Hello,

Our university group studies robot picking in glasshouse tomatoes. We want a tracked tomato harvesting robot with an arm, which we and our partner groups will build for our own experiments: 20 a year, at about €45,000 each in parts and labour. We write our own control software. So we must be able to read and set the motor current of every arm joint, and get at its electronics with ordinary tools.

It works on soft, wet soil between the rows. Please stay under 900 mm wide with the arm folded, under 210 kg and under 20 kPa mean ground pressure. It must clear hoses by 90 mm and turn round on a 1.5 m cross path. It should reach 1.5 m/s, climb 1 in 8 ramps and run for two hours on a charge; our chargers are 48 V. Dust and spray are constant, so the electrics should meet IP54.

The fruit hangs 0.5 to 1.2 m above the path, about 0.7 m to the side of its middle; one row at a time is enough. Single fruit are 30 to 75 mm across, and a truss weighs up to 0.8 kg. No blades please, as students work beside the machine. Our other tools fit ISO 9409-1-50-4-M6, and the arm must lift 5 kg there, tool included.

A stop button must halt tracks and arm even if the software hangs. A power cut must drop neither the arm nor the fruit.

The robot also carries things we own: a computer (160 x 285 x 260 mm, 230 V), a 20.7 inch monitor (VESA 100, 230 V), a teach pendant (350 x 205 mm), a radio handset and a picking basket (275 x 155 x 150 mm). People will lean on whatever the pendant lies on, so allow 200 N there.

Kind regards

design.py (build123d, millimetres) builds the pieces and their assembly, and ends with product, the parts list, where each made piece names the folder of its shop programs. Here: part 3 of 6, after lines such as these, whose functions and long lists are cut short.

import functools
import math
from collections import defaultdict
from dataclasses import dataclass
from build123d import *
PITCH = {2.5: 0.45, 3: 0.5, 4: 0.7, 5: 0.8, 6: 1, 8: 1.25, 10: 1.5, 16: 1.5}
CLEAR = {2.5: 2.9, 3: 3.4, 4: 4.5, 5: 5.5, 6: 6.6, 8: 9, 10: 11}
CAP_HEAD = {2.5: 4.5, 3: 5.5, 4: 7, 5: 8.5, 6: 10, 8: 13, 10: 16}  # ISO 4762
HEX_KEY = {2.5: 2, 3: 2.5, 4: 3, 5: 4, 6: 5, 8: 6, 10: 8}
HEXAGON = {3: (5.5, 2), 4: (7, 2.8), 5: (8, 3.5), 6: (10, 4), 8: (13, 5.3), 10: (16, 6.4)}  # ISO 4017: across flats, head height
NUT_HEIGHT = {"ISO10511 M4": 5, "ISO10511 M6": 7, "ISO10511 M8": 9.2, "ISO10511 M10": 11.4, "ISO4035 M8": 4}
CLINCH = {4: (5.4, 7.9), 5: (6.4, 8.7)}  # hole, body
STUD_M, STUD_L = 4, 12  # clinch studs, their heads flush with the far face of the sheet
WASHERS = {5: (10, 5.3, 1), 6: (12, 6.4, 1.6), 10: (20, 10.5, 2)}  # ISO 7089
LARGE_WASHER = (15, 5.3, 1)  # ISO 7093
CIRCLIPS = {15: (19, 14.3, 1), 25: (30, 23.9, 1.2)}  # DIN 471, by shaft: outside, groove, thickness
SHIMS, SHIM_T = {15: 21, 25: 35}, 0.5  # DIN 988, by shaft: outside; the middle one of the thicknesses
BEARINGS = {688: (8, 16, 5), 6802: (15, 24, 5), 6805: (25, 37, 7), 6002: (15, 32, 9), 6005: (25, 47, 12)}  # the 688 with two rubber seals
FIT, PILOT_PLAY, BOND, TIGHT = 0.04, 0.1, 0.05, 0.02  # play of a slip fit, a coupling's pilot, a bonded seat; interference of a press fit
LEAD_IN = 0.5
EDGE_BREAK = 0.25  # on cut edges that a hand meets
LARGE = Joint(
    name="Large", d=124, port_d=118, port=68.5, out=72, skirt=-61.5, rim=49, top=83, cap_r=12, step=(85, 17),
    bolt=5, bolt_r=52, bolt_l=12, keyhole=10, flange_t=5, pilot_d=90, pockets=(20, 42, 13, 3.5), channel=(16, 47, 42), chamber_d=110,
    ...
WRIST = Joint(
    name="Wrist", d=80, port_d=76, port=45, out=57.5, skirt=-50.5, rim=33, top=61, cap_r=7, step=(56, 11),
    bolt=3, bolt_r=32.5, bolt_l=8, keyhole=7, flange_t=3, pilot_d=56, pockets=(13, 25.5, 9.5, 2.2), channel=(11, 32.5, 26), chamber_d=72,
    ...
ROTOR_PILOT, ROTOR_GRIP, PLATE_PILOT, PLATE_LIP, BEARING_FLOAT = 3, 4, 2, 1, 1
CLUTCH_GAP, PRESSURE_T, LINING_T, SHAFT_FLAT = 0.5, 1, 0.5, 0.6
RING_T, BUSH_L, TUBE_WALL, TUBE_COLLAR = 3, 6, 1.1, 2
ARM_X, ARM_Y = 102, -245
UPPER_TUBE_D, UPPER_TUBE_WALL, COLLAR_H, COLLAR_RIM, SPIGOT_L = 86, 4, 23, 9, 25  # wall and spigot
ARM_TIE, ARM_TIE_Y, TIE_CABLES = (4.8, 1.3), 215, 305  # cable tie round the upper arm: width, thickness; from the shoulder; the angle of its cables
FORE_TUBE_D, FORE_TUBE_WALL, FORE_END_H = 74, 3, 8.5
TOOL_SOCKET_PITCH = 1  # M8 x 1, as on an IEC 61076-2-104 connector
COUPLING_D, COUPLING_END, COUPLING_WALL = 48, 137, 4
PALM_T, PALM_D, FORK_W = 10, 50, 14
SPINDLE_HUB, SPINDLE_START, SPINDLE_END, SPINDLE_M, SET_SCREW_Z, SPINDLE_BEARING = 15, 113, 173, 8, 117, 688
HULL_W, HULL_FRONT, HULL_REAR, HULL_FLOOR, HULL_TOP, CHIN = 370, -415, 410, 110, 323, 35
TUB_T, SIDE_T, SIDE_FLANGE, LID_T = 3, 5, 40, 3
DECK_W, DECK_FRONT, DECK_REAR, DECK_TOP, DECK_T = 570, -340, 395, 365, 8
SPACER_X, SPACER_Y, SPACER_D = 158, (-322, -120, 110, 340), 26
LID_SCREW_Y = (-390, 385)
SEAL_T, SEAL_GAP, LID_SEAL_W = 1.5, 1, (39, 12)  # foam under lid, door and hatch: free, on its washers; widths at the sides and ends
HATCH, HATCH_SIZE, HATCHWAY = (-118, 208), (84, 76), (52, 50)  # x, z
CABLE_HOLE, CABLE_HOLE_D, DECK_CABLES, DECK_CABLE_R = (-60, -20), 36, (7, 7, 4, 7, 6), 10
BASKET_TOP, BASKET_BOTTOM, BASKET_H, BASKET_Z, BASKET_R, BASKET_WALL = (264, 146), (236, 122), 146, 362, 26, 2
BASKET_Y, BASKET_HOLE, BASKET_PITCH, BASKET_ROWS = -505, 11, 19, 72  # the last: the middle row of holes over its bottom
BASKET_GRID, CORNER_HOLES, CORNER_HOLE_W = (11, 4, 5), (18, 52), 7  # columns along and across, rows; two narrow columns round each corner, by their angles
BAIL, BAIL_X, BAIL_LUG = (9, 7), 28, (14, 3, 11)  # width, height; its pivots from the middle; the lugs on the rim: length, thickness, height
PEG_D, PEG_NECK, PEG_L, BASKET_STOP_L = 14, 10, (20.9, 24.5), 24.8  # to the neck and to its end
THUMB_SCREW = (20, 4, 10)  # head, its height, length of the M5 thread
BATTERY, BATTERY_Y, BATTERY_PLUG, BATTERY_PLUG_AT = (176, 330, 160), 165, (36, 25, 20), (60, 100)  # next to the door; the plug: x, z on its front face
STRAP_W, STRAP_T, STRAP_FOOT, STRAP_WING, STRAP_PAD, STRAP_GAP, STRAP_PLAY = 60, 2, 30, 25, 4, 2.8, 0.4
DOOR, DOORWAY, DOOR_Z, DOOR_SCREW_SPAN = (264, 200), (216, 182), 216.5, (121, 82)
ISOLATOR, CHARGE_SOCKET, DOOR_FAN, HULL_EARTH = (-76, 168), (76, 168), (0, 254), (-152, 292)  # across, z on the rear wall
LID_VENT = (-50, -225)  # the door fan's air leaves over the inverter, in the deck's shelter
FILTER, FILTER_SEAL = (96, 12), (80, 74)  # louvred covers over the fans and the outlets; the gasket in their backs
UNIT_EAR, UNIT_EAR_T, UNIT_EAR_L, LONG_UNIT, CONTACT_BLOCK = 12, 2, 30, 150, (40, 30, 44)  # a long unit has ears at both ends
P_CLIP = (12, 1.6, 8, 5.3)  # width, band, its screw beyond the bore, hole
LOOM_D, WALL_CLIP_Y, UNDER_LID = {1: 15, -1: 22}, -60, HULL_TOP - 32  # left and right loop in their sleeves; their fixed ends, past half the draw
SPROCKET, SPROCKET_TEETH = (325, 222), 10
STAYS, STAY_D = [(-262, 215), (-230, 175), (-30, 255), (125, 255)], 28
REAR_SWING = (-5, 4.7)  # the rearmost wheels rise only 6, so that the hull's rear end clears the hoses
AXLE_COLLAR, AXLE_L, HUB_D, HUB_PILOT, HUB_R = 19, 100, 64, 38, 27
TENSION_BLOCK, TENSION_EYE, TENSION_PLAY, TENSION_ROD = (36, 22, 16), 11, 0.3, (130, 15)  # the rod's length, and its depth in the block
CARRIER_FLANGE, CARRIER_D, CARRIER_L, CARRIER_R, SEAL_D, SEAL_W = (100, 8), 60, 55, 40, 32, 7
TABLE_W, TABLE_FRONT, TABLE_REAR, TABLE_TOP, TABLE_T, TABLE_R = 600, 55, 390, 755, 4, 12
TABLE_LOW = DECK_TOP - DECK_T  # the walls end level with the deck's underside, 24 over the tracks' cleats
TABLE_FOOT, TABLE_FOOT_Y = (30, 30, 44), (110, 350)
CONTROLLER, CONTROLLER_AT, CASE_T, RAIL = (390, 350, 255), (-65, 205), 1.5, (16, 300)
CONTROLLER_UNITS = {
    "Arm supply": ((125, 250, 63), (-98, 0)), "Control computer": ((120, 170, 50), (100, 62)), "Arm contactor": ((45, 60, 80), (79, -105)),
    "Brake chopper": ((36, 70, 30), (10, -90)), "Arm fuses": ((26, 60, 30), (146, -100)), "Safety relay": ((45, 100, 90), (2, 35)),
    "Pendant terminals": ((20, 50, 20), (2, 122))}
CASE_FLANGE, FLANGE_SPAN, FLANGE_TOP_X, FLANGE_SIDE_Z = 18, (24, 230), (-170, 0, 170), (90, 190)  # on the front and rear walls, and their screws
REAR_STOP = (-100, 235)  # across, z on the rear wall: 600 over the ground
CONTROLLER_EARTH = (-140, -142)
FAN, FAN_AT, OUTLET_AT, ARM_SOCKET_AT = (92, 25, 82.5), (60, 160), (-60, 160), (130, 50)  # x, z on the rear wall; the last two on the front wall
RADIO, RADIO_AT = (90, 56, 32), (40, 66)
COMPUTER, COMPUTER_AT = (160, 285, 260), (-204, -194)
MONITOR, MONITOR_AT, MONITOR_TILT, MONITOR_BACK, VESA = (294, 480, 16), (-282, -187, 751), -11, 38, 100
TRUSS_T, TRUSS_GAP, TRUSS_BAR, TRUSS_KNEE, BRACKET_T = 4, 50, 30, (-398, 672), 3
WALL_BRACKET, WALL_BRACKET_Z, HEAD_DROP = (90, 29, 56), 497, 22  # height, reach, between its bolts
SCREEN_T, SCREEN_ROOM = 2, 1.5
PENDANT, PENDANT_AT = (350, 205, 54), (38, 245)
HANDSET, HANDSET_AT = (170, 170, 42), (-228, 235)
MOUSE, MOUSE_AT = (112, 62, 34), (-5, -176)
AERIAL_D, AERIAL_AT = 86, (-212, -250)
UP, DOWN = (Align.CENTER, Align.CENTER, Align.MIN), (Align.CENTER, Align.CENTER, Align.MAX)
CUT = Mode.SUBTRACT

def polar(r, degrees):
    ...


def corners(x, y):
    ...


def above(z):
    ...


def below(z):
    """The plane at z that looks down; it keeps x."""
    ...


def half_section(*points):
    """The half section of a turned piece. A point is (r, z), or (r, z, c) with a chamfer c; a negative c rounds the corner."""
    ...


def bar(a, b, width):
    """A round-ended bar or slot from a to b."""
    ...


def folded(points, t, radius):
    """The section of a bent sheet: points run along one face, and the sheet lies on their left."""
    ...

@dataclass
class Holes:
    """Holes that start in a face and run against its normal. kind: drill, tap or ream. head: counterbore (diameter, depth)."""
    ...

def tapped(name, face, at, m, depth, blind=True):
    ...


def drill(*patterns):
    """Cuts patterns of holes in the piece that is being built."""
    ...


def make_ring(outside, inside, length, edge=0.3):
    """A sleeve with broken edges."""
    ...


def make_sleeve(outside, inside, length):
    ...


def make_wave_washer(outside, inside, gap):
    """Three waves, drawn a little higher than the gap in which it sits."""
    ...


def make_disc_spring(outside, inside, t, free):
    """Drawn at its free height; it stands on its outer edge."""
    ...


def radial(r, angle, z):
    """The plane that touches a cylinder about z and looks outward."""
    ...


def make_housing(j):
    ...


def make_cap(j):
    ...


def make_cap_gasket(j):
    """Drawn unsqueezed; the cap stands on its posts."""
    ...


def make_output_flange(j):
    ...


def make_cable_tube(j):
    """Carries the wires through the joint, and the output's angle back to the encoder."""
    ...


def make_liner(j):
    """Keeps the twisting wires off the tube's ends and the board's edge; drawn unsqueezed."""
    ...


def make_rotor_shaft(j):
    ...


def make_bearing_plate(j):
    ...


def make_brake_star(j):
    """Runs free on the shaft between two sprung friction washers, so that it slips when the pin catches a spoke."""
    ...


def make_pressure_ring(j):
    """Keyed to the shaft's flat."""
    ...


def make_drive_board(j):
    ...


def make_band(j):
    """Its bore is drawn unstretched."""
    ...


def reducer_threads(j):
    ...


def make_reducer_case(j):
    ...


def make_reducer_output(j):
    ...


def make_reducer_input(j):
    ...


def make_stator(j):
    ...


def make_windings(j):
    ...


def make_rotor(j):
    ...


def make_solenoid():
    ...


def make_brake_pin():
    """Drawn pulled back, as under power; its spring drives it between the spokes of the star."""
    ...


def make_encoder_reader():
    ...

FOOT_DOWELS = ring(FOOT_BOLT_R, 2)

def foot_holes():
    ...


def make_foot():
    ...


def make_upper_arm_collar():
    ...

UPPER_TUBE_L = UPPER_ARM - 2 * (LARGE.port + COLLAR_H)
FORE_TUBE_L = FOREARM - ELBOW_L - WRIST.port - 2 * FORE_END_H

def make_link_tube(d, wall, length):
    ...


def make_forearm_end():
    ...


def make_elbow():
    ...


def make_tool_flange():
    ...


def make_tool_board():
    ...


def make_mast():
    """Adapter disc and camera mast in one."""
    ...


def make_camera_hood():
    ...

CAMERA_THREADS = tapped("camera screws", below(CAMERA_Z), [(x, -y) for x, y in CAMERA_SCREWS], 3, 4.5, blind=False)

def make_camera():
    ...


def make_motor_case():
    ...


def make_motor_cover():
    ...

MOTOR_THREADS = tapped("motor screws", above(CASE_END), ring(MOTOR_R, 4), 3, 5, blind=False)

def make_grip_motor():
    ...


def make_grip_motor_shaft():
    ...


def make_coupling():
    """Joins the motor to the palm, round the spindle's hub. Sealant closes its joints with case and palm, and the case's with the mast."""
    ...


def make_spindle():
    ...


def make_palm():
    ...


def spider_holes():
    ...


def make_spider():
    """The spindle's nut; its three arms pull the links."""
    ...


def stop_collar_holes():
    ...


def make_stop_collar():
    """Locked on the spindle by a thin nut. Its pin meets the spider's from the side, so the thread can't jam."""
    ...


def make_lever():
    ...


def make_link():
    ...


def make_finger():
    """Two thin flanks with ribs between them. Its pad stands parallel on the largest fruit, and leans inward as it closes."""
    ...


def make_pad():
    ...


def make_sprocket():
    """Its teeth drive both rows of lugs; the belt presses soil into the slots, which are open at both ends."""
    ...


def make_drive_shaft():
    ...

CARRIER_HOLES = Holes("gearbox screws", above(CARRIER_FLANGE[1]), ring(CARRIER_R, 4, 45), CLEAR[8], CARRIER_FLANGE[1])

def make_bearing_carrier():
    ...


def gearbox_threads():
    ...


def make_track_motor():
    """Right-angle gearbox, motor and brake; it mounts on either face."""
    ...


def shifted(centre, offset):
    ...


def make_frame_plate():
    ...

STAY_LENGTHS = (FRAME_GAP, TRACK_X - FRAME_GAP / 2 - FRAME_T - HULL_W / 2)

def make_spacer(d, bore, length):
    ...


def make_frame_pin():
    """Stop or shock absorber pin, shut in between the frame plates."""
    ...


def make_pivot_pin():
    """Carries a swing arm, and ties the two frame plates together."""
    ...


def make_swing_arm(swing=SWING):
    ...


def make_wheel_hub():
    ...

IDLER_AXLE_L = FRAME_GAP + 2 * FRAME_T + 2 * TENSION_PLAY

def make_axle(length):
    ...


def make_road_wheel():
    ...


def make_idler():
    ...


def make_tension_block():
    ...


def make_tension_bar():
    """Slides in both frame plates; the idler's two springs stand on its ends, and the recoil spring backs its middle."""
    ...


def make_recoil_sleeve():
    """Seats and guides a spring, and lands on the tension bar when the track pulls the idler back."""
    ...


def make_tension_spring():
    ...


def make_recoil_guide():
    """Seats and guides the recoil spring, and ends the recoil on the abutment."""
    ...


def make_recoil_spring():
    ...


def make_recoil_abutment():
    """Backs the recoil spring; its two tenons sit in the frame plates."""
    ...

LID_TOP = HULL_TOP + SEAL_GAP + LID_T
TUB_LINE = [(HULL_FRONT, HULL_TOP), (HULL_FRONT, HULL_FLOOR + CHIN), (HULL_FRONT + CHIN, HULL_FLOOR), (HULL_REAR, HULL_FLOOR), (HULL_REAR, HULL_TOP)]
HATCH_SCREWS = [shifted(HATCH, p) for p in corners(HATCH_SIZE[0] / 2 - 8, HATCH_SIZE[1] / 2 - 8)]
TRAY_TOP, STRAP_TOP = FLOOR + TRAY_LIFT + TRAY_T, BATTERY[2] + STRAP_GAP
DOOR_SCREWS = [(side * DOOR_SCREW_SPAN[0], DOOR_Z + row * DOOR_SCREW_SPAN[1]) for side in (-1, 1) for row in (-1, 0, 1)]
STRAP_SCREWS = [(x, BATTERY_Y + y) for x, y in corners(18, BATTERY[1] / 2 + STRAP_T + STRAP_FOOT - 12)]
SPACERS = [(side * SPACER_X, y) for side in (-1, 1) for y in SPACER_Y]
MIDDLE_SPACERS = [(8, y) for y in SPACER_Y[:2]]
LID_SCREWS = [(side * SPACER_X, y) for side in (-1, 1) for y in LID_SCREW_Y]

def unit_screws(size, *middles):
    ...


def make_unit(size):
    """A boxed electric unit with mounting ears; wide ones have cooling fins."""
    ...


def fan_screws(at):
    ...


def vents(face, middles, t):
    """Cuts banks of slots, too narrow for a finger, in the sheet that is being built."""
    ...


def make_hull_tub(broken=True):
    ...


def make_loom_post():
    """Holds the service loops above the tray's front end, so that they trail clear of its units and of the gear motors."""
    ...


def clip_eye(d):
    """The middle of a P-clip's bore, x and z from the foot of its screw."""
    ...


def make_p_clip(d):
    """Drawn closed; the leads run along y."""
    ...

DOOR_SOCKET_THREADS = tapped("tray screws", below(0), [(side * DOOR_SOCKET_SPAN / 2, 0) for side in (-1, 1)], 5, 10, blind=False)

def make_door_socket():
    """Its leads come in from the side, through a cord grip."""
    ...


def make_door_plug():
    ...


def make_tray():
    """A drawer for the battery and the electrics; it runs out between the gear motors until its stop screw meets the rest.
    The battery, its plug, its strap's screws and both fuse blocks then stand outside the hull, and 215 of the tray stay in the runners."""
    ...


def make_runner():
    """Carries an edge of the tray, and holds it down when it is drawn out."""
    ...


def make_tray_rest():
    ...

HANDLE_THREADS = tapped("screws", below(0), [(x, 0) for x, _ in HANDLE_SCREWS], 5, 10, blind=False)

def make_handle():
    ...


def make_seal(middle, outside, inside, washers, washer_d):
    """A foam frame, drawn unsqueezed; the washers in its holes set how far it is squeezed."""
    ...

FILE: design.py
def make_lid_seal():
    size = (HULL_W - 2 * SIDE_T, HULL_REAR - HULL_FRONT)
    inside = (HULL_W - 2 * LID_SEAL_W[0], size[1] - 2 * LID_SEAL_W[1])
    return make_seal((0, (HULL_FRONT + HULL_REAR) / 2), size, inside, SPACERS + LID_SCREWS, LARGE_WASHER[0])


def make_door_seal():
    return make_seal((0, DOOR_Z), DOOR, DOORWAY, DOOR_SCREWS, WASHERS[5][0])


def make_hatch_seal():
    return make_seal(HATCH, HATCH_SIZE, HATCHWAY, HATCH_SCREWS, WASHERS[5][0])


def make_filter_seal():
    """Drawn unsqueezed; the groove that it lies in sets how far it is squeezed."""
    outside, inside = FILTER_SEAL
    with BuildPart() as seal:
        with BuildSketch(above(SEAL_GAP - SEAL_T)):
            RectangleRounded(outside, outside, 8)
            RectangleRounded(inside, inside, 5, mode=CUT)
        extrude(amount=SEAL_T)
    return seal.part

def make_filter():
    """A filter mat behind louvres that shed the rain; it takes a 92 fan's screws."""
    side, t = FILTER
    with BuildPart() as cover:
        with BuildSketch():
            RectangleRounded(side, side, 5)
        extrude(amount=t)
        with BuildSketch():
            RectangleRounded(side - 24, side - 24, 4)
        extrude(amount=3, mode=CUT)
        add(make_filter_seal(), mode=CUT)
        with Locations(*[Pos(0, 9 * k, t / 2) * Rot(35, 0, 0) for k in range(-3, 4)]):
            Box(side - 26, 4, 2 * t, mode=CUT)
        drill(Holes("screws", above(t), fan_screws((0, 0)), CLEAR[4], t, head=(8.5, t - 4)))
    return cover.part


def make_door():
    top = above(TUB_T)
    with BuildPart() as door:
        with BuildSketch(), Locations((0, DOOR_Z)):
            RectangleRounded(*DOOR, 8)
        extrude(amount=TUB_T)
        vents(top, [DOOR_FAN], TUB_T)
        drill(Holes("screws", top, DOOR_SCREWS + fan_screws(DOOR_FAN), CLEAR[4], TUB_T),
              Holes("isolator", top, [ISOLATOR], 22.4, TUB_T), Holes("charging socket", top, [CHARGE_SOCKET], 16.2, TUB_T))
    return door.part


def hull_side_threads(side):
    return tapped("lid and deck", above(HULL_TOP), [(side * SPACER_X, y) for y in SPACER_Y + LID_SCREW_Y], 5, SIDE_T, blind=False)


def wall_clip_seat(side):
    """On the inside of a hull side; the clip's bore stands over its screw."""
    return Plane((side * (HULL_W / 2 - SIDE_T), WALL_CLIP_Y, UNDER_LID + clip_eye(LOOM_D[-1])[0]), (0, 0, -1), (-side, 0, 0))


def wall_clip_thread(side):
    return tapped("loom clip", wall_clip_seat(side), [(0, 0)], 5, SIDE_T, blind=False)


def make_hull_side_left(broken=True):
    x, shoulder = HULL_W / 2, HULL_TOP - 2.2 * SIDE_T - 2
    outside = Plane.YZ.offset(x)
    with BuildPart() as side:
        with BuildSketch(outside):
            Polygon((HULL_FRONT, shoulder), *TUB_LINE[1:4], (HULL_REAR, shoulder), align=None)
        extrude(amount=-SIDE_T)
        if broken:
            chamfer(side.faces().sort_by(Axis.X)[-1].edges().sort_by(Axis.Z)[:-1], EDGE_BREAK)
        flange = folded([(x, shoulder), (x, HULL_TOP), (x - SIDE_FLANGE, HULL_TOP)], SIDE_T, 1.2 * SIDE_T)
        extrude(Plane.XZ.offset(-HULL_FRONT - TUB_T) * flange, HULL_REAR - HULL_FRONT - 2 * TUB_T, (0, 1, 0))
        drill(hull_side_threads(1), wall_clip_thread(1), Holes("stays", outside, STAYS, CLEAR[10], SIDE_T), Holes("carrier", outside, [SPROCKET], CARRIER_D, SIDE_T),
              Holes("gearbox screws", outside, [shifted(SPROCKET, p) for p in CARRIER_HOLES.at], CLEAR[8], SIDE_T))
    return side.part


def make_hull_side_right(broken=True):
    with BuildPart() as side:
        add(mirror(make_hull_side_left(broken), Plane.YZ, mode=Mode.PRIVATE))
    return side.part


def make_lid():
    with BuildPart() as lid:
        with BuildSketch(above(LID_TOP - LID_T)), Locations((0, (HULL_FRONT + HULL_REAR) / 2)):
            RectangleRounded(HULL_W, HULL_REAR - HULL_FRONT, 3)
        extrude(amount=LID_T)
        vents(above(LID_TOP), [LID_VENT], LID_T)
        drill(Holes("clinch nuts", above(LID_TOP), MIDDLE_SPACERS, CLINCH[5][0], LID_T), Holes("screws", above(LID_TOP), SPACERS + LID_SCREWS, CLEAR[5], LID_T),
              Holes("cables", above(LID_TOP), [CABLE_HOLE], CABLE_HOLE_D, LID_T), Holes("outlet's nuts", above(LID_TOP), fan_screws(LID_VENT), CLINCH[4][0], LID_T))
    return lid.part


def make_hatch():
    with BuildPart() as hatch:
        with BuildSketch(), Locations(HATCH):
            RectangleRounded(*HATCH_SIZE, 5)
        extrude(amount=TUB_T)
        drill(Holes("screws", above(TUB_T), HATCH_SCREWS + [HATCH], CLEAR[4], TUB_T))
    return hatch.part


def make_battery():
    with BuildPart() as battery:
        with BuildSketch():
            RectangleRounded(*BATTERY[:2], 8)
        extrude(amount=BATTERY[2])
        with Locations((BATTERY_PLUG_AT[0], -BATTERY[1] / 2, BATTERY_PLUG_AT[1])):  # its shrouded two-pole plug
            Box(*BATTERY_PLUG, align=(Align.CENTER, Align.MAX, Align.CENTER))
    return battery.part


def make_battery_strap():
    y, top = BATTERY[1] / 2 + STRAP_PLAY, STRAP_TOP
    end = BATTERY[1] / 2 + STRAP_T + STRAP_FOOT
    with BuildPart() as strap:
        line = [(-end, 0), (-y, 0), (-y, top), (y, top), (y, 0), (end, 0)]
        extrude(Plane.YZ * folded(line, STRAP_T, STRAP_T), STRAP_W / 2, (1, 0, 0), both=True)
        x = BATTERY[0] / 2 + STRAP_PLAY
        wings = [(-x, top - STRAP_WING), (-x, top), (x, top), (x, top - STRAP_WING)]
        extrude(Plane.XZ * folded(wings, STRAP_T, STRAP_T), STRAP_W / 2, (0, 1, 0), both=True)
        drill(Holes("screws", above(STRAP_T), [(x, y - BATTERY_Y) for x, y in STRAP_SCREWS], CLEAR[4], STRAP_T))
    return strap.part


def make_strap_pad():
    with BuildPart() as pad:
        Box(STRAP_W - 4, BATTERY[1] - 40, STRAP_PAD, align=DOWN)
    return pad.part


def make_panel_switch(head, height, panel):
    """The part of a 22 mm switch in front of the panel, with its neck."""
    with BuildPart() as switch:
        revolve(half_section((0, -panel - 8), (11, -panel - 8), (11, 0), (15, 0), (15, 8), (9, 8), (9, height - 12), (head / 2, height - 12),
                             (head / 2, height, -5), (0, height)), Axis.Z)
    return switch.part


def make_contact_block(panel):
    with BuildPart() as block:
        with Locations(above(-panel)):
            Box(*CONTACT_BLOCK, align=DOWN)
            Cylinder(11, 8, align=DOWN, mode=CUT)
    return block.part


# ================================================================ deck and what stands on it
FOOT_AT = Pos(ARM_X, ARM_Y, DECK_TOP)
TABLE_FEET = [(side * (TABLE_W / 2 - TABLE_T - TABLE_FOOT[0] / 2), y) for side in (-1, 1) for y in TABLE_FOOT_Y]
TABLE_FOOT_SCREW = 4  # the deck screw stands 2 more than this inboard of the foot's middle
TABLE_SCREW_Z = (16, 34)
RAIL_X = CONTROLLER[0] / 2 - CASE_T - RAIL[0] / 2
RAIL_SCREWS, COVER_SCREW_AT = (-90, 90), (-130, 0, 130)
COMPUTER_EARS = [(x, COMPUTER[1] / 2 + 8) for x in (-50, 50)] + [(COMPUTER[0] / 2 + 8, y) for y in (-110, 40)]


def deck_holes():
    top, on = above(DECK_TOP), lambda at, points: [shifted(at, p) for p in points]
    rails = [(side * RAIL_X, y) for side in (-1, 1) for y in RAIL_SCREWS]
    return (Holes("spacer screws", top, SPACERS + MIDDLE_SPACERS, CLEAR[5], DECK_T, sink=11.4),
            tapped("arm foot", top, on((ARM_X, ARM_Y), foot_holes()[0].at), 8, DECK_T, blind=False),
            Holes("foot dowels", top, on((ARM_X, ARM_Y), FOOT_DOWELS), 6 - TIGHT, DECK_T, "ream"),
            tapped("controller and computer", top, on(CONTROLLER_AT, rails) + on(COMPUTER_AT, COMPUTER_EARS), 5, DECK_T, blind=False),
            tapped("table feet", top, [(x - math.copysign(TABLE_FOOT_SCREW + 2, x), y) for x, y in TABLE_FEET], 5, DECK_T, blind=False))


def make_deck():
    with BuildPart() as deck:
        with BuildSketch(above(DECK_TOP)), Locations((0, (DECK_FRONT + DECK_REAR) / 2)):
            RectangleRounded(DECK_W, DECK_REAR - DECK_FRONT, 3)
        extrude(amount=-DECK_T)
        drill(*deck_holes(), Holes("cables", above(DECK_TOP), [CABLE_HOLE], CABLE_HOLE_D, DECK_T))
    return deck.part


def table_foot_holes():
    width, _, height = TABLE_FOOT
    return (Holes("deck screw", above(height), [(-TABLE_FOOT_SCREW - 2, 0)], CLEAR[5], height, head=(10, height - 24)),
            tapped("table screws", Plane((width / 2, 0, 0), (0, 1, 0), (1, 0, 0)), [(0, z) for z in TABLE_SCREW_Z], 5, 10))


def make_table_foot():
    with BuildPart() as foot:
        Box(*TABLE_FOOT, align=UP)
        drill(*table_foot_holes())
    return foot.part


def cut_edges(bridge):
    """The edges round a bent sheet that stands on its two walls and is open along y."""
    return (bridge.faces().filter_by(Axis.Y) + bridge.faces().group_by(Axis.Z)[0]).edges()


def make_table(broken=True):
    x = TABLE_W / 2
    with BuildPart() as table:
        line = [(x, TABLE_LOW), (x, TABLE_TOP), (-x, TABLE_TOP), (-x, TABLE_LOW)]
        extrude(Plane.XZ.offset(-TABLE_FRONT) * folded(line, TABLE_T, TABLE_R), TABLE_REAR - TABLE_FRONT, (0, 1, 0))
        if broken:
            chamfer(cut_edges(table), EDGE_BREAK)
        drill(Holes("screws", Plane.YZ.offset(x), [(y, DECK_TOP + z) for y in TABLE_FOOT_Y for z in TABLE_SCREW_Z], CLEAR[5], TABLE_W))
    return table.part


def controller_wall(side):
    """The outside of the controller's front (-1) or rear (1) wall."""
    return Plane((0, side * CONTROLLER[1] / 2, 0), (-side, 0, 0), (0, side, 0))


CONTROLLER_STUDS = [CONTROLLER_EARTH] + [p for unit in CONTROLLER_UNITS.values() for p in unit_screws(*unit)]


FLANGE_Y = CONTROLLER[1] / 2 - CASE_FLANGE / 2 - 1
TOP_SCREWS = [(x, side * FLANGE_Y) for x in FLANGE_TOP_X for side in (-1, 1)]
SIDE_SCREWS = [(side * FLANGE_Y, z) for z in FLANGE_SIDE_Z for side in (-1, 1)]


def controller_side(side):
    """The outside of the cover's left (-1) or right (1) wall."""
    return Plane((side * CONTROLLER[0] / 2, 0, 0), (0, side, 0), (side, 0, 0))


def make_controller_base(broken=True):
    """Floor, front and rear wall; the walls are flanged on three sides, where the cover is screwed to them."""
    width, depth, height = CONTROLLER
    x, y, top, (low, high) = width / 2 - CASE_T, depth / 2, height - CASE_T, FLANGE_SPAN
    with BuildPart() as base:
        line = [(CASE_FLANGE - y, top), (-y, top), (-y, 0), (y, 0), (y, top), (y - CASE_FLANGE, top)]
        extrude(Plane.YZ * folded(line, CASE_T, CASE_T), x - CASE_T, (1, 0, 0), both=True)
        with Locations((-x, 0, low - 4), (x, 0, low - 4)):
            Box(4 * CASE_T, depth, height, align=UP, mode=CUT)
        if broken:
            chamfer(base.faces().filter_by(Axis.X).edges().filter_by(lambda edge: edge.length > 1.1 * CASE_T), EDGE_BREAK)
        for turn in (0, 180):
            line = [(-x, CASE_FLANGE - y), (-x, -y), (x, -y), (x, CASE_FLANGE - y)]
            extrude(Pos(0, 0, low) * Rot(0, 0, turn) * folded(line, CASE_T, CASE_T), high - low, (0, 0, 1))
        for side, middle in ((1, FAN_AT), (-1, OUTLET_AT)):
            vents(controller_wall(side), [middle], CASE_T)
        drill(Holes("studs", above(CASE_T), CONTROLLER_STUDS, STUD_M, CASE_T), Holes("top flanges", above(top), TOP_SCREWS, CLINCH[4][0], CASE_T),
              Holes("side flanges", controller_side(1), SIDE_SCREWS, CLINCH[4][0], width),
              Holes("rail screws", above(CASE_T), [(side * RAIL_X, y) for side in (-1, 1) for y in RAIL_SCREWS], CLEAR[5], CASE_T),
              Holes("fan screws", controller_wall(1), fan_screws(FAN_AT), CLEAR[4], CASE_T), Holes("stop button", controller_wall(1), [REAR_STOP], 22.4, CASE_T),
              Holes("outlet's nuts", controller_wall(-1), fan_screws(OUTLET_AT), CLINCH[4][0], CASE_T),
              Holes("cable glands", controller_wall(-1), CONTROLLER_GLANDS, 16.2, CASE_T))
    return base.part


CONTROLLER_GLANDS = [(ARM_SOCKET_AT[0] - 40 * k, ARM_SOCKET_AT[1]) for k in range(5)]
RADIO_SCREWS = unit_screws(RADIO, (RADIO_AT[0] - CONTROLLER_AT[0], RADIO_AT[1] - CONTROLLER_AT[1]))


def make_controller_cover(broken=True):
    width, depth, height = CONTROLLER
    x = width / 2
    with BuildPart() as cover:
        extrude(Plane.XZ * folded([(x, 0.5), (x, height), (-x, height), (-x, 0.5)], CASE_T, CASE_T), depth / 2, (0, 1, 0), both=True)
        if broken:
            chamfer(cut_edges(cover), EDGE_BREAK)
        drill(Holes("screws", Plane.YZ.offset(x), [(y, CASE_T + RAIL[0] / 2) for y in COVER_SCREW_AT] + SIDE_SCREWS, CLEAR[4], width),
              Holes("top screws", above(height), TOP_SCREWS, CLEAR[4], CASE_T), Holes("radio", above(height), RADIO_SCREWS, CLINCH[4][0], CASE_T))
    return cover.part


def rail_holes():
    side = RAIL[0]
    return (Holes("deck screws", above(side), [(0, y) for y in RAIL_SCREWS], CLEAR[5], side),
            tapped("cover screws", Plane((side / 2, 0, 0), (0, 1, 0), (1, 0, 0)), [(y, side / 2) for y in COVER_SCREW_AT], 4, 10))


def make_rail():
    with BuildPart() as rail:
        Box(RAIL[0], RAIL[1], RAIL[0], align=UP)
        drill(*rail_holes())
    return rail.part


FAN_THREADS = tapped("corners", above(0), corners(FAN[2] / 2, FAN[2] / 2), 4, FAN[1], blind=False)


def make_fan():
    side, t, _ = FAN
    with BuildPart() as fan:
        with BuildSketch():
            RectangleRounded(side, side, 5)
            Circle(side / 2 - 2, mode=CUT)
            Circle(17)
            with PolarLocations(29, 7):
                Rectangle(32, 12)
        extrude(amount=-t)
        drill(FAN_THREADS)
    return fan.part


def make_radio():
    with BuildPart() as radio:
        add(make_unit(RADIO))
        with Locations((-26, -14, RADIO[2])):
            Cylinder(7, 22, align=UP)
            Cylinder(5, 66, align=UP)
    return radio.part


COMPUTER_SIDE = Plane((-COMPUTER[0] / 2, 0, 0), (0, -1, 0), (-1, 0, 0))
MONITOR_Y = MONITOR_AT[1]
COMPUTER_THREADS = tapped("monitor arm", COMPUTER_SIDE, [(COMPUTER_AT[1] - MONITOR_Y, WALL_BRACKET_Z - DECK_TOP + z) for z in (-36, 0, 36)], 5, 8, blind=False)


def make_computer():
    """An industrial computer, its connector face to the front."""
    width, depth, height = COMPUTER
    face = Plane((0, -depth / 2 + 5, 0), (1, 0, 0), (0, -1, 0))
    with BuildPart() as computer:
        Box(*COMPUTER, align=UP)
        fillet(computer.edges().filter_by(Axis.Y), 3)
        with Locations(face), Locations((0, height / 2)):
            Box(width - 10, height - 12, 5, align=UP, mode=CUT)
        with BuildSketch(face):
            for middle, columns, rows in (((-62, 214), 3, 10), ((-56, 34), 4, 7), ((-8, 48), 5, 11)):  # vents
                with Locations(middle), GridLocations(6.5, 6.5, columns, rows):
                    Rectangle(4.2, 4.2)
            with Locations((6, 222), (6, 202)), GridLocations(9, 7, 10, 2):  # pierced slot covers
                Rectangle(6, 4.5)
            with Locations((6, 242), (6, 182)):  # cards
                Rectangle(94, 9)
            with Locations((42, 112)):  # the main board's ports
                Rectangle(42, 112)
            with Locations((42, 30)):
                Circle(20)
        extrude(amount=-4, mode=CUT)
        with BuildSketch(face.offset(-4)):
            with Locations((42, 112)), GridLocations(20, 26, 2, 4):
                Rectangle(13, 17)
            with Locations((-2, 154)):
                Rectangle(14, 22)
            with Locations((-54, 76)):  # mains plug
                Rectangle(34, 20)
        extrude(amount=8)
        with Locations(face), Locations((-46, 226), (-32, 154), (-32, 116), (-12, 116)):  # screw heads
            Cylinder(2.5, 1.5, align=UP)
        with BuildSketch(Plane.XZ.offset(24 - depth / 2)), Locations((0, height / 2)):  # the seam of its cover
            Rectangle(width + 2, height + 2)
            RectangleRounded(width - 2, height - 2, 2, mode=CUT)
        extrude(amount=1, mode=CUT)
        with BuildSketch():
            for x, y in COMPUTER_EARS:
                with Locations((x - 6 * (x > width / 2), y - 6 * (y > depth / 2))):
                    Rectangle(28, 28)
        extrude(amount=UNIT_EAR_T)
        drill(COMPUTER_THREADS, Holes("ears", above(UNIT_EAR_T), COMPUTER_EARS, CLEAR[5], UNIT_EAR_T))
    return computer.part


MONITOR_PLACE = Pos(MONITOR_AT) * Rot(0, MONITOR_TILT, 0)
MONITOR_SCREEN = (MONITOR[0] - 26, MONITOR[1] - 22)
MONITOR_THREADS = tapped("VESA 100", below(-MONITOR_BACK), corners(VESA / 2, VESA / 2), 4, 8, blind=False)


def make_monitor():
    """Its screen lies in z = 0 and looks up."""
    width, length, t = MONITOR
    with BuildPart() as monitor:
        with BuildSketch():
            RectangleRounded(width, length, 5)
        extrude(amount=-t)
        for z, w, l in ((-t, width - 50, length - 90), (-MONITOR_BACK, width - 130, length - 200)):
            with BuildSketch(above(z)):
                RectangleRounded(w, l, 25)
        loft()
        Box(*MONITOR_SCREEN, SCREEN_T, align=DOWN, mode=CUT)
        drill(MONITOR_THREADS)
    return monitor.part


def make_screen(width, length):
    with BuildPart() as screen:
        Box(width - 2 * SCREEN_ROOM, length - 2 * SCREEN_ROOM, SCREEN_T, align=DOWN)
    return screen.part


BRACKET_SPACER_L = TRUSS_GAP - 2 * BRACKET_T - 0.3
WALL_X = COMPUTER_AT[0] - COMPUTER[0] / 2
WALL_BOLTS = [(WALL_X - WALL_BRACKET[1] + 10, WALL_BRACKET_Z + side * WALL_BRACKET[2] / 2) for side in (-1, 1)]
HEAD_BOLTS = [tuple((MONITOR_PLACE * Pos(x, 0, -MONITOR_BACK - HEAD_DROP)).position)[::2] for x in (-28, 28)]


def make_truss():
    """One of the monitor arm's two cheeks, in x and z: strut, boom and brace."""
    foot, knee = Vector(WALL_BOLTS[0]), Vector(TRUSS_KNEE)
    with BuildPart() as truss:
        with BuildSketch():
            add([bar(*WALL_BOLTS, 24), bar(foot + Vector(-6, 8), knee, TRUSS_BAR), bar(knee, HEAD_BOLTS[0], 20), bar(*HEAD_BOLTS, 20),
                 bar(foot + (knee - foot) * 0.62, HEAD_BOLTS[0], 18)])
        extrude(amount=TRUSS_T)
        drill(Holes("bolts", above(TRUSS_T), WALL_BOLTS + HEAD_BOLTS + [TRUSS_KNEE], CLEAR[6], TRUSS_T))
    return truss.part


def make_channel(length, width, reach, bolts, holes):
    """A bracket whose back lies on z = 0; bolts cross both legs."""
    with BuildPart() as bracket:
        line = [(-width / 2, reach), (-width / 2, 0), (width / 2, 0), (width / 2, reach)]
        extrude(Plane.YZ * folded(line, BRACKET_T, BRACKET_T), length / 2, (1, 0, 0), both=True)
        drill(Holes("bolts", Plane.XZ.offset(width / 2), bolts, CLEAR[6], width), holes)
    return bracket.part


def make_wall_bracket():
    length, reach, span = WALL_BRACKET
    return make_channel(length, TRUSS_GAP, reach, [(side * span / 2, reach - 10) for side in (-1, 1)],
                        Holes("screws", above(BRACKET_T), [(x, 0) for x in (-36, 0, 36)], CLEAR[5], BRACKET_T))


def make_head_bracket():
    return make_channel(84, TRUSS_GAP, HEAD_DROP + 10 - BRACKET_T, [(x, HEAD_DROP - BRACKET_T) for x in (-28, 28)],
                        Holes("plug welds", above(BRACKET_T), [(x, 0) for x in (-20, 20)], 10, BRACKET_T))


def make_vesa_plate():
    with BuildPart() as plate:
        with BuildSketch():
            RectangleRounded(VESA + 18, VESA + 18, 9)
        extrude(amount=BRACKET_T)
        drill(Holes("VESA 100", above(BRACKET_T), MONITOR_THREADS.at, CLEAR[4], BRACKET_T))
    return plate.part


PENDANT_SPLIT, PENDANT_STOP = 38, (-PENDANT[0] / 2 + 34, -PENDANT[1] / 2 + 32)
PENDANT_SCREEN, PENDANT_SCREEN_X = (PENDANT[0] - 96, PENDANT[1] - 40), 24


def make_pendant_shell():
    width, depth, _ = PENDANT
    with BuildPart() as shell:
        for z, less in ((0, 26), (PENDANT_SPLIT, 4)):
            with BuildSketch(above(z)):
                RectangleRounded(width - less, depth - less, 20)
        loft()
        with Locations((0, 0, 6)), GridLocations(72, depth - 4, 5, 2):  # screw wells
            Cylinder(6, PENDANT_SPLIT - 10, align=UP, mode=CUT)
    return shell.part


def make_pendant_face():
    width, depth, height = PENDANT
    with BuildPart() as face:
        with BuildSketch(above(PENDANT_SPLIT)):
            RectangleRounded(width, depth, 22)
        extrude(amount=height - PENDANT_SPLIT)
        fillet(face.edges().group_by(Axis.Z)[-1], 5)
        with Locations((PENDANT_SCREEN_X, 0, height)):
            Box(*PENDANT_SCREEN, SCREEN_T, align=DOWN, mode=CUT)
    return face.part


def make_pendant_stop():
    with BuildPart() as stop:
        revolve(half_section((0, 0), (14, 0), (14, 10), (18, 10), (18, 25, -6), (0, 25)), Axis.Z)
    return stop.part


def make_handset():
    """A radio handset lying on its back."""
    width, depth, height = HANDSET
    with BuildPart() as handset:
        with BuildSketch():
            Polygon((-width / 2, -depth / 2), (width / 2, -depth / 2), (width / 2, depth / 4), (width / 3, depth / 2), (-width / 3, depth / 2),
                    (-width / 2, depth / 4), align=None)
            fillet(vertices(), 20)
        extrude(amount=height)
        fillet(handset.edges().filter_by(Plane.XY), 9)
        with Locations((-44, 8, height), (44, 8, height)):
            Cylinder(25, 3, align=DOWN, mode=CUT)
            Cylinder(10, 6)
            Cylinder(3.5, 26, align=UP)
        with Locations(above(height)), Locations(*[(x, 62) for x in (-46, -20, 20, 46)]):
            Cylinder(3, 16, align=UP)
        with Locations((0, -48, height)):
            Box(70, 34, 2, align=DOWN, mode=CUT)
    return handset.part


def make_mouse():
    length, width, height = MOUSE
    with BuildPart() as mouse:
        for z, f in ((0, 0.94), (0.25 * height, 1), (0.6 * height, 0.84), (0.88 * height, 0.52), (height, 0.16)):
            with BuildSketch(above(z)):
                Ellipse(f * length / 2, f * width / 2)
        loft()
    return mouse.part


def make_aerial():
    with BuildPart() as aerial:
        revolve(half_section((0, 0), (AERIAL_D / 2 - 3, 0), (AERIAL_D / 2, 10, -4), (AERIAL_D / 2 - 12, 20, -8), (0, 20)), Axis.Z)
    return aerial.part


PEG_THREAD = tapped("screw", below(0), [(0, 0)], 5, 11)
THUMB_THREAD = tapped("thumb screw", above(PEG_L[1]), [(0, 0)], 5, THUMB_SCREW[2] + 1.5)


def peg_section():
    neck, end = PEG_L
    return half_section((0, 0), (PEG_D / 2, 0, LEAD_IN), (PEG_D / 2, neck), (PEG_NECK / 2, neck), (PEG_NECK / 2, end, LEAD_IN), (0, end))


def basket_stop_section():
    return half_section((0, 0), (PEG_D / 2, 0, LEAD_IN), (PEG_D / 2, BASKET_STOP_L), (0, BASKET_STOP_L))


def make_basket_peg():
    """The basket hangs on its neck; a thumb screw, tight on the neck's end and wider than the hole, shuts the wall in."""
    with BuildPart() as peg:
        revolve(peg_section(), Axis.Z)
        drill(PEG_THREAD, THUMB_THREAD)
    return peg.part


def make_basket_stop():
    with BuildPart() as stop:
        revolve(basket_stop_section(), Axis.Z)
        drill(PEG_THREAD)
    return stop.part


def make_basket():
    (top_w, top_d), (low_w, low_d), t, (along, across, rows) = BASKET_TOP, BASKET_BOTTOM, BASKET_WALL, BASKET_GRID
    with BuildPart() as basket:
        for wall, mode in ((0, Mode.ADD), (t, CUT)):
            for z, w, d in ((wall, low_w, low_d), (BASKET_H, top_w, top_d)):
                with BuildSketch(above(z)):
                    RectangleRounded(w - 2 * wall, d - 2 * wall, BASKET_R - wall)
            loft(mode=mode)
        with BuildSketch(above(BASKET_H)):  # rim
            RectangleRounded(top_w + 10, top_d + 10, BASKET_R + 5)
            RectangleRounded(top_w - 2 * t, top_d - 2 * t, BASKET_R - t, mode=CUT)
        extrude(amount=-7)
        for plane, columns in ((Plane.XZ, along), (Plane.YZ, across)):
            with BuildSketch(plane), Locations((0, BASKET_ROWS)), GridLocations(BASKET_PITCH, BASKET_PITCH, columns, rows):
                Rectangle(BASKET_HOLE, BASKET_HOLE)
            extrude(amount=top_w, both=True, mode=CUT)
        windows = []
        for z in (BASKET_ROWS + BASKET_PITCH * (k - (rows - 1) / 2) for k in range(rows)):
            middle = [(low + (top - low) * z / BASKET_H) / 2 - BASKET_R for low, top in zip(BASKET_BOTTOM, BASKET_TOP)]
            for out in (polar(BASKET_R, angle) for angle in CORNER_HOLES):
                windows += [Plane((*at, z), (0, 0, 1), (*facing, 0)) for at, facing in zip(corners(*shifted(middle, out)), corners(*out))]
        with Locations(*windows):
            Box(BASKET_HOLE, CORNER_HOLE_W, 4 * t, mode=CUT)
        length, thick, height = BAIL_LUG
        for side in (-1, 1):  # the lugs in which the bails turn
            with BuildSketch(Plane.XZ.offset(side * (top_d / 2 - t + thick / 2))), Locations(*[(x, BASKET_H + height - length / 2) for x in (-BAIL_X, BAIL_X)]):
                Circle(length / 2)
                Rectangle(length, length / 2, align=(Align.CENTER, Align.MAX))
            extrude(amount=thick / 2, both=True)
    return basket.part


def make_basket_handle():
    (width, depth), (wide, high), (length, thick, _) = BASKET_TOP, BAIL, BAIL_LUG
    out, end = wide - BASKET_WALL, BAIL_X - high / 2
    with BuildPart() as handle:
        with BuildSketch():
            RectangleRounded(width + 2 * out, depth + 2 * out, BASKET_R + out)
            RectangleRounded(width - 2 * BASKET_WALL, depth - 2 * BASKET_WALL, BASKET_R - BASKET_WALL, mode=CUT)
            with Locations((end, 0)):
                Rectangle(width, 2 * depth, align=(Align.MIN, Align.CENTER), mode=Mode.INTERSECT)
        extrude(amount=high)
        fillet(handle.edges().group_by(Axis.Z)[-1], 2.5)
        with Locations((BAIL_X, 0, 0)):
            Box(length + 1, depth - 2 * BASKET_WALL + 2 * thick, high, align=UP, mode=CUT)
    return handle.part


# ================================================================ standard parts
def make_screw(standard, m, length):
    with BuildPart() as screw:
        Cylinder(m / 2, length, align=DOWN)
        if standard == "ROD":
            return screw.part
        if standard == "ISO4017":
            with BuildSketch():
                RegularPolygon(HEXAGON[m][0] / 2, 6, major_radius=False)
            extrude(amount=HEXAGON[m][1])
            return screw.part
        top = {"ISO4762": m, "ISO7380": 0.55 * m}.get(standard, 0)
        if standard == "ISO4762":
            Cylinder(CAP_HEAD[m] / 2, m, align=UP)
        elif standard == "ISO7380":
            revolve(half_section((0, 0), (0.95 * m, 0), (0.95 * m, top, -0.45 * m), (0, top)), Axis.Z)
        elif standard == "ISO10642":
            Cone(m / 2, 1.12 * m, 0.62 * m, align=DOWN)
        with BuildSketch(above(top)):
            RegularPolygon(HEX_KEY[m] * (0.5 if standard == "ISO4762" else 0.3), 6, major_radius=False)
        extrude(amount=-0.45 * m, mode=CUT)
    return screw.part


def make_nut(name, m):
    with BuildPart() as nut:
        with BuildSketch():
            RegularPolygon(HEXAGON[m][0] / 2, 6, major_radius=False)
            Circle(m / 2, mode=CUT)
        extrude(amount=NUT_HEIGHT[name])
    return nut.part


def make_bearing_ring(number, outer):
    bore, outside, width = BEARINGS[number]
    race = bore + 0.32 * (outside - bore)
    with BuildPart() as part:
        add(make_ring(outside, race + 0.1, width) if outer else make_ring(race, bore, width))
        if number in (LARGE.bearing, WRIST.bearing, SPINDLE_BEARING):
            play = 0.05 if outer else 0
            with Locations(above(width / 3 + play)):
                add(make_sleeve(race + 1, race - 1.6 + 2 * play, width / 3 - 2 * play), mode=Mode.ADD if outer else CUT)
    return part.part


def make_dowel(d, length):
    with BuildPart() as dowel:
        revolve(half_section((0, 0), (d / 2, 0, 0.3), (d / 2, length, 0.3), (0, length)), Axis.Z)
    return dowel.part


def make_post(length):
    with BuildPart() as post:
        with BuildSketch():
            RegularPolygon(HEXAGON[3][0] / 2, 6, major_radius=False)
        extrude(amount=length)
        Cylinder(1.5, 6, align=DOWN)
        drill(Holes("thread", above(length), [(0, 0)], 3, min(6, length - 1)))
    return post.part


def make_clinch_nut(m):
    shank, body = (d / 2 for d in CLINCH[m])
    with BuildPart() as nut:
        revolve(half_section((m / 2, -0.9), (shank, -0.9), (shank, 0), (body, 0), (body, 2), (m / 2, 2)), Axis.Z)
    return nut.part


def make_stud():
    with BuildPart() as stud:
        revolve(half_section((0, 0), (STUD_M / 2, 0), (STUD_M / 2, STUD_L, 0.45), (0, STUD_L)), Axis.Z)
    return stud.part


def make_thumb_screw():
    head, height, length = THUMB_SCREW
    with BuildPart() as screw:
        revolve(half_section((0, -length), (2.5, -length, LEAD_IN), (2.5, 0), (head / 2, 0, 0.3), (head / 2, height, LEAD_IN), (0, height)), Axis.Z)
    return screw.part


def make_socket(thread, shank, body, length, bore):
    """A round panel socket with its plug, or a cable gland: the thread points to -z."""
    with BuildPart() as socket:
        revolve(half_section((bore / 2, -shank), (thread / 2, -shank), (thread / 2, 0), (body / 2, 0), (body / 2, 0.7 * length, LEAD_IN),
                             (bore / 2 + 1.5, length), (bore / 2, length)), Axis.Z)
    return socket.part


def make_gland_nut():
    with BuildPart() as nut:
        with BuildSketch():
            RegularPolygon(11, 6, major_radius=False)
            Circle(8, mode=CUT)
        extrude(amount=5)
    return nut.part


def make_grommet(hole, length, *bores):
    """Drawn unsqueezed; it is pushed in toward -z. Each bore is (place, diameter)."""
    r = 0.515 * hole
    with BuildPart() as grommet:
        revolve(half_section((0, -length), (r, -length, LEAD_IN), (r, 0), (r + 2, 0), (r + 2, 2, LEAD_IN), (0, 2)), Axis.Z)
        drill(*[Holes("cable", above(2), [at], d, length + 2) for at, d in bores])
    return grommet.part


def make_circlip(shaft):
    outside, groove, t = CIRCLIPS[shaft]
    with BuildPart() as clip:
        add(make_sleeve(outside, groove, t))
        Box(outside, 3, 2 * t, align=(Align.MIN, Align.CENTER, Align.CENTER), mode=CUT)
    return clip.part


def make_cable_tie(bore):
    width, t = ARM_TIE
    with BuildPart() as tie:
        add(make_sleeve(bore + 2 * t, bore, width))
        with Locations(radial(bore / 2 + t / 2, 0, width / 2)):
            Box(8, width + 3, 6, align=UP)
    return tie.part


def make_tie_mount():
    with BuildPart() as mount:
        Box(15, 15, 1.5, align=UP)
        Box(9, 9, 4.5, align=UP)
        with Locations((0, 0, 1.5)):
            Box(9, 4.5, 1.6, align=UP, mode=CUT)
    return mount.part


# ================================================================ what each piece is
catalogue = {}  # name: (function that builds it, its entry in the product)
ALUMINIUM, STEEL, CASTING = "aluminium 6061-T6", "mild steel S235", "aluminium A356"
ORANGE, BLACK, WHITE, RED = "#ee7d1c paint", "black anodised", "#e6e5ee paint", "#d81e1a plastic"


def threads(*patterns):
    return [{"male": False, "d": h.d, "pitch": h.pitch, "from": list(h.face.from_local_coords(p)), "to": list(h.face.from_local_coords((*p, -h.depth)))}
            for h in patterns if h.kind == "tap" for p in h.at]


def male(d, start, end, fine=0):
    return [{"male": True, "d": d, "pitch": fine or PITCH[d], "from": [0, 0, start], "to": [0, 0, end]}]


def made(name, material, finish, build, *args, **more):
    catalogue[name] = (functools.partial(build, *args), {"folder": name.lower().replace(" ", "_"), "material": material, "finish": finish, **more})

def bought(name, sold_as, material, finish, grams, build, *args, **more):
    catalogue[name] = (functools.partial(build, *args), {"bought": sold_as, "material": material, "finish": finish, "grams": grams, **more})


def standard(name, sold_as, build, *args, **more):
    catalogue[name] = (functools.partial(build, *args), {"bought": sold_as, **more})
    return name


def screw(kind, m, length):
    iso = {"Cap screw": "ISO4762", "Button screw": "ISO7380", "Sunk screw": "ISO10642", "Bolt": "ISO4017", "Set screw": "ISO4026"}[kind]
    return standard(f"{kind} M{m}x{length}", f"{iso} M{m}x{length}", make_screw, iso, m, length)


def nut(iso, m):
    return standard(f"{'Lock' if iso == 'ISO10511' else 'Thin'} nut M{m}", f"{iso} M{m}", make_nut, f"{iso} M{m}", m)


def dowel(d, length):
    return standard(f"Dowel {d}x{length}", f"ISO2338 {d}x{length}", make_dowel, d, length)


def p_clip(d):
    bought(f"Loom clip {d}", f"nylon cable clamp, closed loop for {d} mm, {P_CLIP[0]} wide, M5, black", "PA6", "black plastic", round(0.1 * d, 1), make_p_clip, d)
    return f"Loom clip {d}"


def post(length):
    bought(f"Post {length}", f"brass hexagon post M3, {length} long, with a 6 mm stud", "brass", "nickel", round(0.22 * length, 1), make_post, length,
           threads=male(3, -0.75, -6) + threads(tapped("thread", above(length), [(0, 0)], 3, min(6, length - 1))))
    return f"Post {length}"


for number in BEARINGS:
    for side in ("inner", "outer"):
        standard(f"Bearing {number} {side} ring", f"BEARING {number}", make_bearing_ring, number, side == "outer")

for j, size, torque, motor, grams in ((LARGE, 25, 87, "85 x 23, bore 51, 48 V, 1.4 N m at 3000 rpm", (1428, 420, 125, 291, 170, 191)),
                                      (WRIST, 14, 10, "60 x 10, bore 33, 48 V, 0.5 N m at 4000 rpm", (470, 142, 66, 68, 70, 54))):
    reducer = f"strain wave reducer with crossed roller bearing, hollow high-torque unit {size}, {j.ratio} to 1, {torque} N m, bore {j.gear_bore}"
    made(f"{j.name} housing", CASTING, ORANGE, make_housing, j)
    made(f"{j.name} cap", "PA12", "#1c1c1e plastic", make_cap, j)
    made(f"{j.name} cap gasket", "foam", "black foam", make_cap_gasket, j)
    made(f"{j.name} output flange", ALUMINIUM, BLACK, make_output_flange, j)
    made(f"{j.name} cable tube", "stainless steel 303", "stainless steel", make_cable_tube, j)
    made(f"{j.name} rotor shaft", "steel C45", "bright steel", make_rotor_shaft, j)
    made(f"{j.name} bearing plate", ALUMINIUM, "aluminium", make_bearing_plate, j)
    made(f"{j.name} brake star", "steel C45", "blackened steel", make_brake_star, j)
    made(f"{j.name} pressure ring", "stainless steel 304", "stainless steel", make_pressure_ring, j)
    tail, seat = j.tail_d, BEARINGS[j.bearing][1]
    (lining, bore), (outside, inside, strip, free, fitted) = j.lining, j.disc
    bought(f"{j.name} friction washer", f"friction washer {lining} x {bore} x {LINING_T}, organic lining, friction 0.35", "phenolic laminate", "#4a3b2c plastic",
           round(tail ** 2 / 1400, 1), make_sleeve, lining, bore, LINING_T)
    bought(f"{j.name} clutch spring", f"disc spring with a flat characteristic {outside} x {inside} x {strip}, {free} free, {j.clutch_n} N at {fitted} high", "spring steel",
           "blackened steel", round((outside ** 2 - inside ** 2) * strip / 162, 1), make_disc_spring, *j.disc[:4], flexible=True)
    bought(f"{j.name} clutch shim", f"shim ring DIN 988 {tail} x {SHIMS[tail]} x {SHIM_T}", "steel", "bright steel", round((SHIMS[tail] ** 2 - tail ** 2) * SHIM_T / 162, 1),
           make_sleeve, SHIMS[tail], tail + 0.1, SHIM_T)
    bought(f"{j.name} bearing spring", f"wave washer for a bearing seat {seat}, {seat} N at {BEARING_FLOAT} high", "spring steel", "blackened steel",
           round(seat ** 2 / 1400, 1), make_wave_washer, seat - 0.5, seat - 5, BEARING_FLOAT, flexible=True)
    height = j.plate_top + CLUTCH_GAP - j.bearing_top
    bought(f"{j.name} clutch spacer", f"spacer ring {tail} x {tail + 2.6} x {height}", "steel", "bright steel", round(tail / 12, 1), make_sleeve, tail + 2.6, tail + 0.1, height)
    made(f"{j.name} drive board", "FR4", "green", make_drive_board, j)
    bought(f"{j.name} reducer case", reducer, "alloy steel", "grey steel", grams[0], make_reducer_case, j)
    bought(f"{j.name} reducer output", reducer, "bearing steel", "bright steel", grams[1], make_reducer_output, j, threads=threads(reducer_threads(j)[0]))
    bought(f"{j.name} reducer input", reducer, "alloy steel", "bright steel", grams[2], make_reducer_input, j, threads=threads(reducer_threads(j)[1]))
    bought(f"{j.name} stator", f"frameless torque motor {motor}", "laminated silicon steel", "steel", grams[3], make_stator, j)
    bought(f"{j.name} windings", f"frameless torque motor {motor}", "copper, potted", "copper", grams[4], make_windings, j)
    bought(f"{j.name} rotor", f"frameless torque motor {motor}", "steel ring with neodymium magnets", "nickel", grams[5], make_rotor, j)
    bought(f"{j.name} tube bush", f"wrapped plain bush {j.tube_d} x {j.tube_d + 2} x {BUSH_L}", "bronze", "bronze", 2, make_sleeve, j.tube_d + 2, j.tube_d, BUSH_L)
    bought(f"{j.name} motor ring", f"incremental magnetic encoder ring {j.star_d} x {tail}", "steel", "black", round(j.star_d ** 2 / 90),
           make_sleeve, j.star_d, tail + BOND, RING_T)
    bought(f"{j.name} output ring", f"absolute magnetic encoder ring {j.star_d} x {j.tube_d}, 18 bit", "steel", "black", round(j.star_d ** 2 / 75),
           make_sleeve, j.star_d, j.tube_d, RING_T)
    bought(f"{j.name} liner", f"silicone sleeving {j.tube_d - 2:g} across, cut to length", "silicone", "white rubber", round(0.35 * j.tube_d), make_liner, j)
    bought(f"{j.name} band", f"flat rubber seal band {j.flange_d}", "rubber", "black rubber", round(j.flange_d / 25), make_band, j)
bought("Brake solenoid", "brake solenoid with sprung pin, 12 V, 3 W", "zinc steel", "zinc steel", 9, make_solenoid)
bought("Brake pin", "brake solenoid with sprung pin, 12 V, 3 W", "hardened steel", "steel", 1, make_brake_pin)
bought("Encoder reader", "two-track magnetic encoder reader, 3.3 V", "plastic", "dark grey plastic", 4, make_encoder_reader)
made("Foot", ALUMINIUM, BLACK, make_foot)
made("Upper arm collar", ALUMINIUM, BLACK, make_upper_arm_collar)
made("Upper arm tube", ALUMINIUM, ORANGE, make_link_tube, UPPER_TUBE_D, UPPER_TUBE_WALL, UPPER_TUBE_L)
made("Elbow", CASTING, ORANGE, make_elbow)
made("Forearm end", ALUMINIUM, BLACK, make_forearm_end)
made("Forearm tube", ALUMINIUM, ORANGE, make_link_tube, FORE_TUBE_D, FORE_TUBE_WALL, FORE_TUBE_L)
made("Tool flange", ALUMINIUM, BLACK, make_tool_flange)
made("Tool board", "FR4", "green", make_tool_board)
bought("Arm socket", "circular panel socket M16 with keyed plug, 48 V 20 A and CAN", "brass", "nickel", 55, make_socket, 16, 8, 19, 42, 9.5, threads=male(16, 0, -8))
bought("Tool socket", "circular panel socket M8 x 1 with keyed plug, 8 pins", "brass", "nickel", 12, make_socket, 8, 10, 11, 14, 4.5,
       threads=male(8, 0, -10, TOOL_SOCKET_PITCH))
bought("Arm tie", "cable tie 4.8 x 370, nylon", "nylon", "white plastic", 2, make_cable_tie, UPPER_TUBE_D, flexible=True)
bought("Tie mount", "self-adhesive cable tie mount 15 x 15", "nylon", "white plastic", 1, make_tie_mount)

made("Mast", "PA12", RED, make_mast)
made("Camera hood", "PA12", RED, make_camera_hood)
made("Motor case", ALUMINIUM, "aluminium", make_motor_case)
made("Motor cover", "aluminium 5052-H32", "#1b3fb0 paint", make_motor_cover)
made("Coupling", "PA12", RED, make_coupling)
made("Spindle", "stainless steel 303", "stainless steel", make_spindle, threads=male(SPINDLE_M, COUPLING_END + PALM_T - 1, SPINDLE_END))
made("Palm", ALUMINIUM, "aluminium", make_palm)
made("Spider", "brass C360", "brass", make_spider, threads=threads(*spider_holes()))
made("Stop collar", "stainless steel 304", "stainless steel", make_stop_collar, threads=threads(*stop_collar_holes()))
made("Lever", "aluminium 7075-T6", "aluminium", make_lever)
made("Link", "stainless steel 304", "stainless steel", make_link)
made("Finger", "PA12", "#18181a plastic", make_finger)
made("Finger pad", "foam", "#b8202c rubber", make_pad)
bought("Camera", "short-range stereo depth camera 42 x 42 x 23, USB 5 V", "aluminium", "dark grey paint", 60, make_camera, threads=threads(CAMERA_THREADS))
GRIP_MOTOR = "geared DC motor with two-channel Hall encoder, 28 across, 12 V, 0.8 A, 220 rpm, 0.2 N m"
bought("Grip motor", GRIP_MOTOR, "steel", "zinc steel", 178, make_grip_motor, threads=threads(MOTOR_THREADS))
bought("Grip motor shaft", GRIP_MOTOR, "steel", "bright steel", 5, make_grip_motor_shaft)

made("Hull tub", STEEL, WHITE, make_hull_tub)
made("Hull side left", STEEL, WHITE, make_hull_side_left)
made("Hull side right", STEEL, WHITE, make_hull_side_right)
made("Lid", "aluminium 5052-H32", WHITE, make_lid)
made("Hatch", STEEL, "black paint", make_hatch)
made("Door", "aluminium 5052-H32", WHITE, make_door)
made("Tray", ALUMINIUM, "aluminium", make_tray)
made("Tray runner", "acetal (POM)", "white plastic", make_runner)
made("Tray rest", ALUMINIUM, "aluminium", make_tray_rest)
made("Loom post", ALUMINIUM, "aluminium", make_loom_post)
DOOR_CONNECTOR = "keyed touch-proof connector, surface socket and latching plug with cord grips, 60 V, two poles of 100 A and four of 20 A"
bought("Door socket", DOOR_CONNECTOR, "aluminium", "dark grey paint", 75, make_door_socket, threads=threads(DOOR_SOCKET_THREADS))
bought("Door plug", DOOR_CONNECTOR, "plastic", "black plastic", 55, make_door_plug)
made("Lid seal", "foam", "black foam", make_lid_seal)
made("Door seal", "foam", "black foam", make_door_seal)
made("Hatch seal", "foam", "black foam", make_hatch_seal)
bought("Tray handle", "bow handle 96 x 40, bar 10, M5", "aluminium", "aluminium", 32, make_handle, threads=threads(HANDLE_THREADS))
FILTER_COVER = "louvred filter cover 96 x 96 with its mat and gasket, IP54"
bought("Filter", FILTER_COVER, "plastic", "dark grey plastic", 45, make_filter)
bought("Filter seal", FILTER_COVER, "foam", "black foam", 0.2, make_filter_seal)
made("Battery strap", STEEL, "zinc steel", make_battery_strap)
made("Deck spacer", ALUMINIUM, "aluminium", make_spacer, SPACER_D, CLEAR[5], DECK_TOP - DECK_T - LID_TOP)
made("Deck", ALUMINIUM, "#ececf0 paint", make_deck)
made("Bearing carrier", ALUMINIUM, "aluminium", make_bearing_carrier)
made("Drive shaft", "steel C45", "blackened steel", make_drive_shaft)
made("Sprocket", ALUMINIUM, "#6c6d74 anodised", make_sprocket)
made("Frame plate", ALUMINIUM, "#d8d6cf paint", make_frame_plate)
made("Frame spacer", ALUMINIUM, "aluminium", make_spacer, STAY_D, CLEAR[10], STAY_LENGTHS[0])
made("Frame stay", ALUMINIUM, "aluminium", make_spacer, STAY_D, CLEAR[10], STAY_LENGTHS[1])
made("Frame pin", "stainless steel 303", "stainless steel", make_frame_pin)
made("Pivot pin", "stainless steel 303", "stainless steel", make_pivot_pin)
made("Swing arm", ALUMINIUM, BLACK, make_swing_arm)
made("Rear swing arm", ALUMINIUM, BLACK, make_swing_arm, REAR_SWING)
made("Wheel hub", ALUMINIUM, BLACK, make_wheel_hub)
made("Wheel axle", "stainless steel 303", "stainless steel", make_axle, AXLE_L)
made("Idler axle", "stainless steel 303", "stainless steel", make_axle, IDLER_AXLE_L)
made("Road wheel", ALUMINIUM, "#6c6d74 anodised", make_road_wheel)
made("Idler", ALUMINIUM, "#6c6d74 anodised", make_idler)
made("Tension block", ALUMINIUM, "aluminium", make_tension_block)
made("Tension bar", ALUMINIUM, "aluminium", make_tension_bar)
made("Recoil sleeve", "stainless steel 303", "stainless steel", make_recoil_sleeve)
made("Tension spring", "spring steel", "zinc steel", make_tension_spring)
made("Recoil guide", ALUMINIUM, "aluminium", make_recoil_guide)
made("Recoil abutment", ALUMINIUM, "aluminium", make_recoil_abutment)
bought("Recoil spring", "die spring medium duty, hole 40, rod 20, 102 mm free, 81 N/mm", "spring steel", "black paint", 316, make_recoil_spring)
standard("Tension rod", f"ROD M6x{TENSION_ROD[0]}", make_screw, "ROD", 6, TENSION_ROD[0])
TRACK_MOTOR = "brushless gear motor 48 V, 650 W, right-angle gearbox 15 to 1, 28 N m, hollow shaft 25, Hall sensors, power-off brake"
bought("Track motor", TRACK_MOTOR, "aluminium and steel", "dark grey paint", 7200, make_track_motor, threads=threads(*gearbox_threads()))
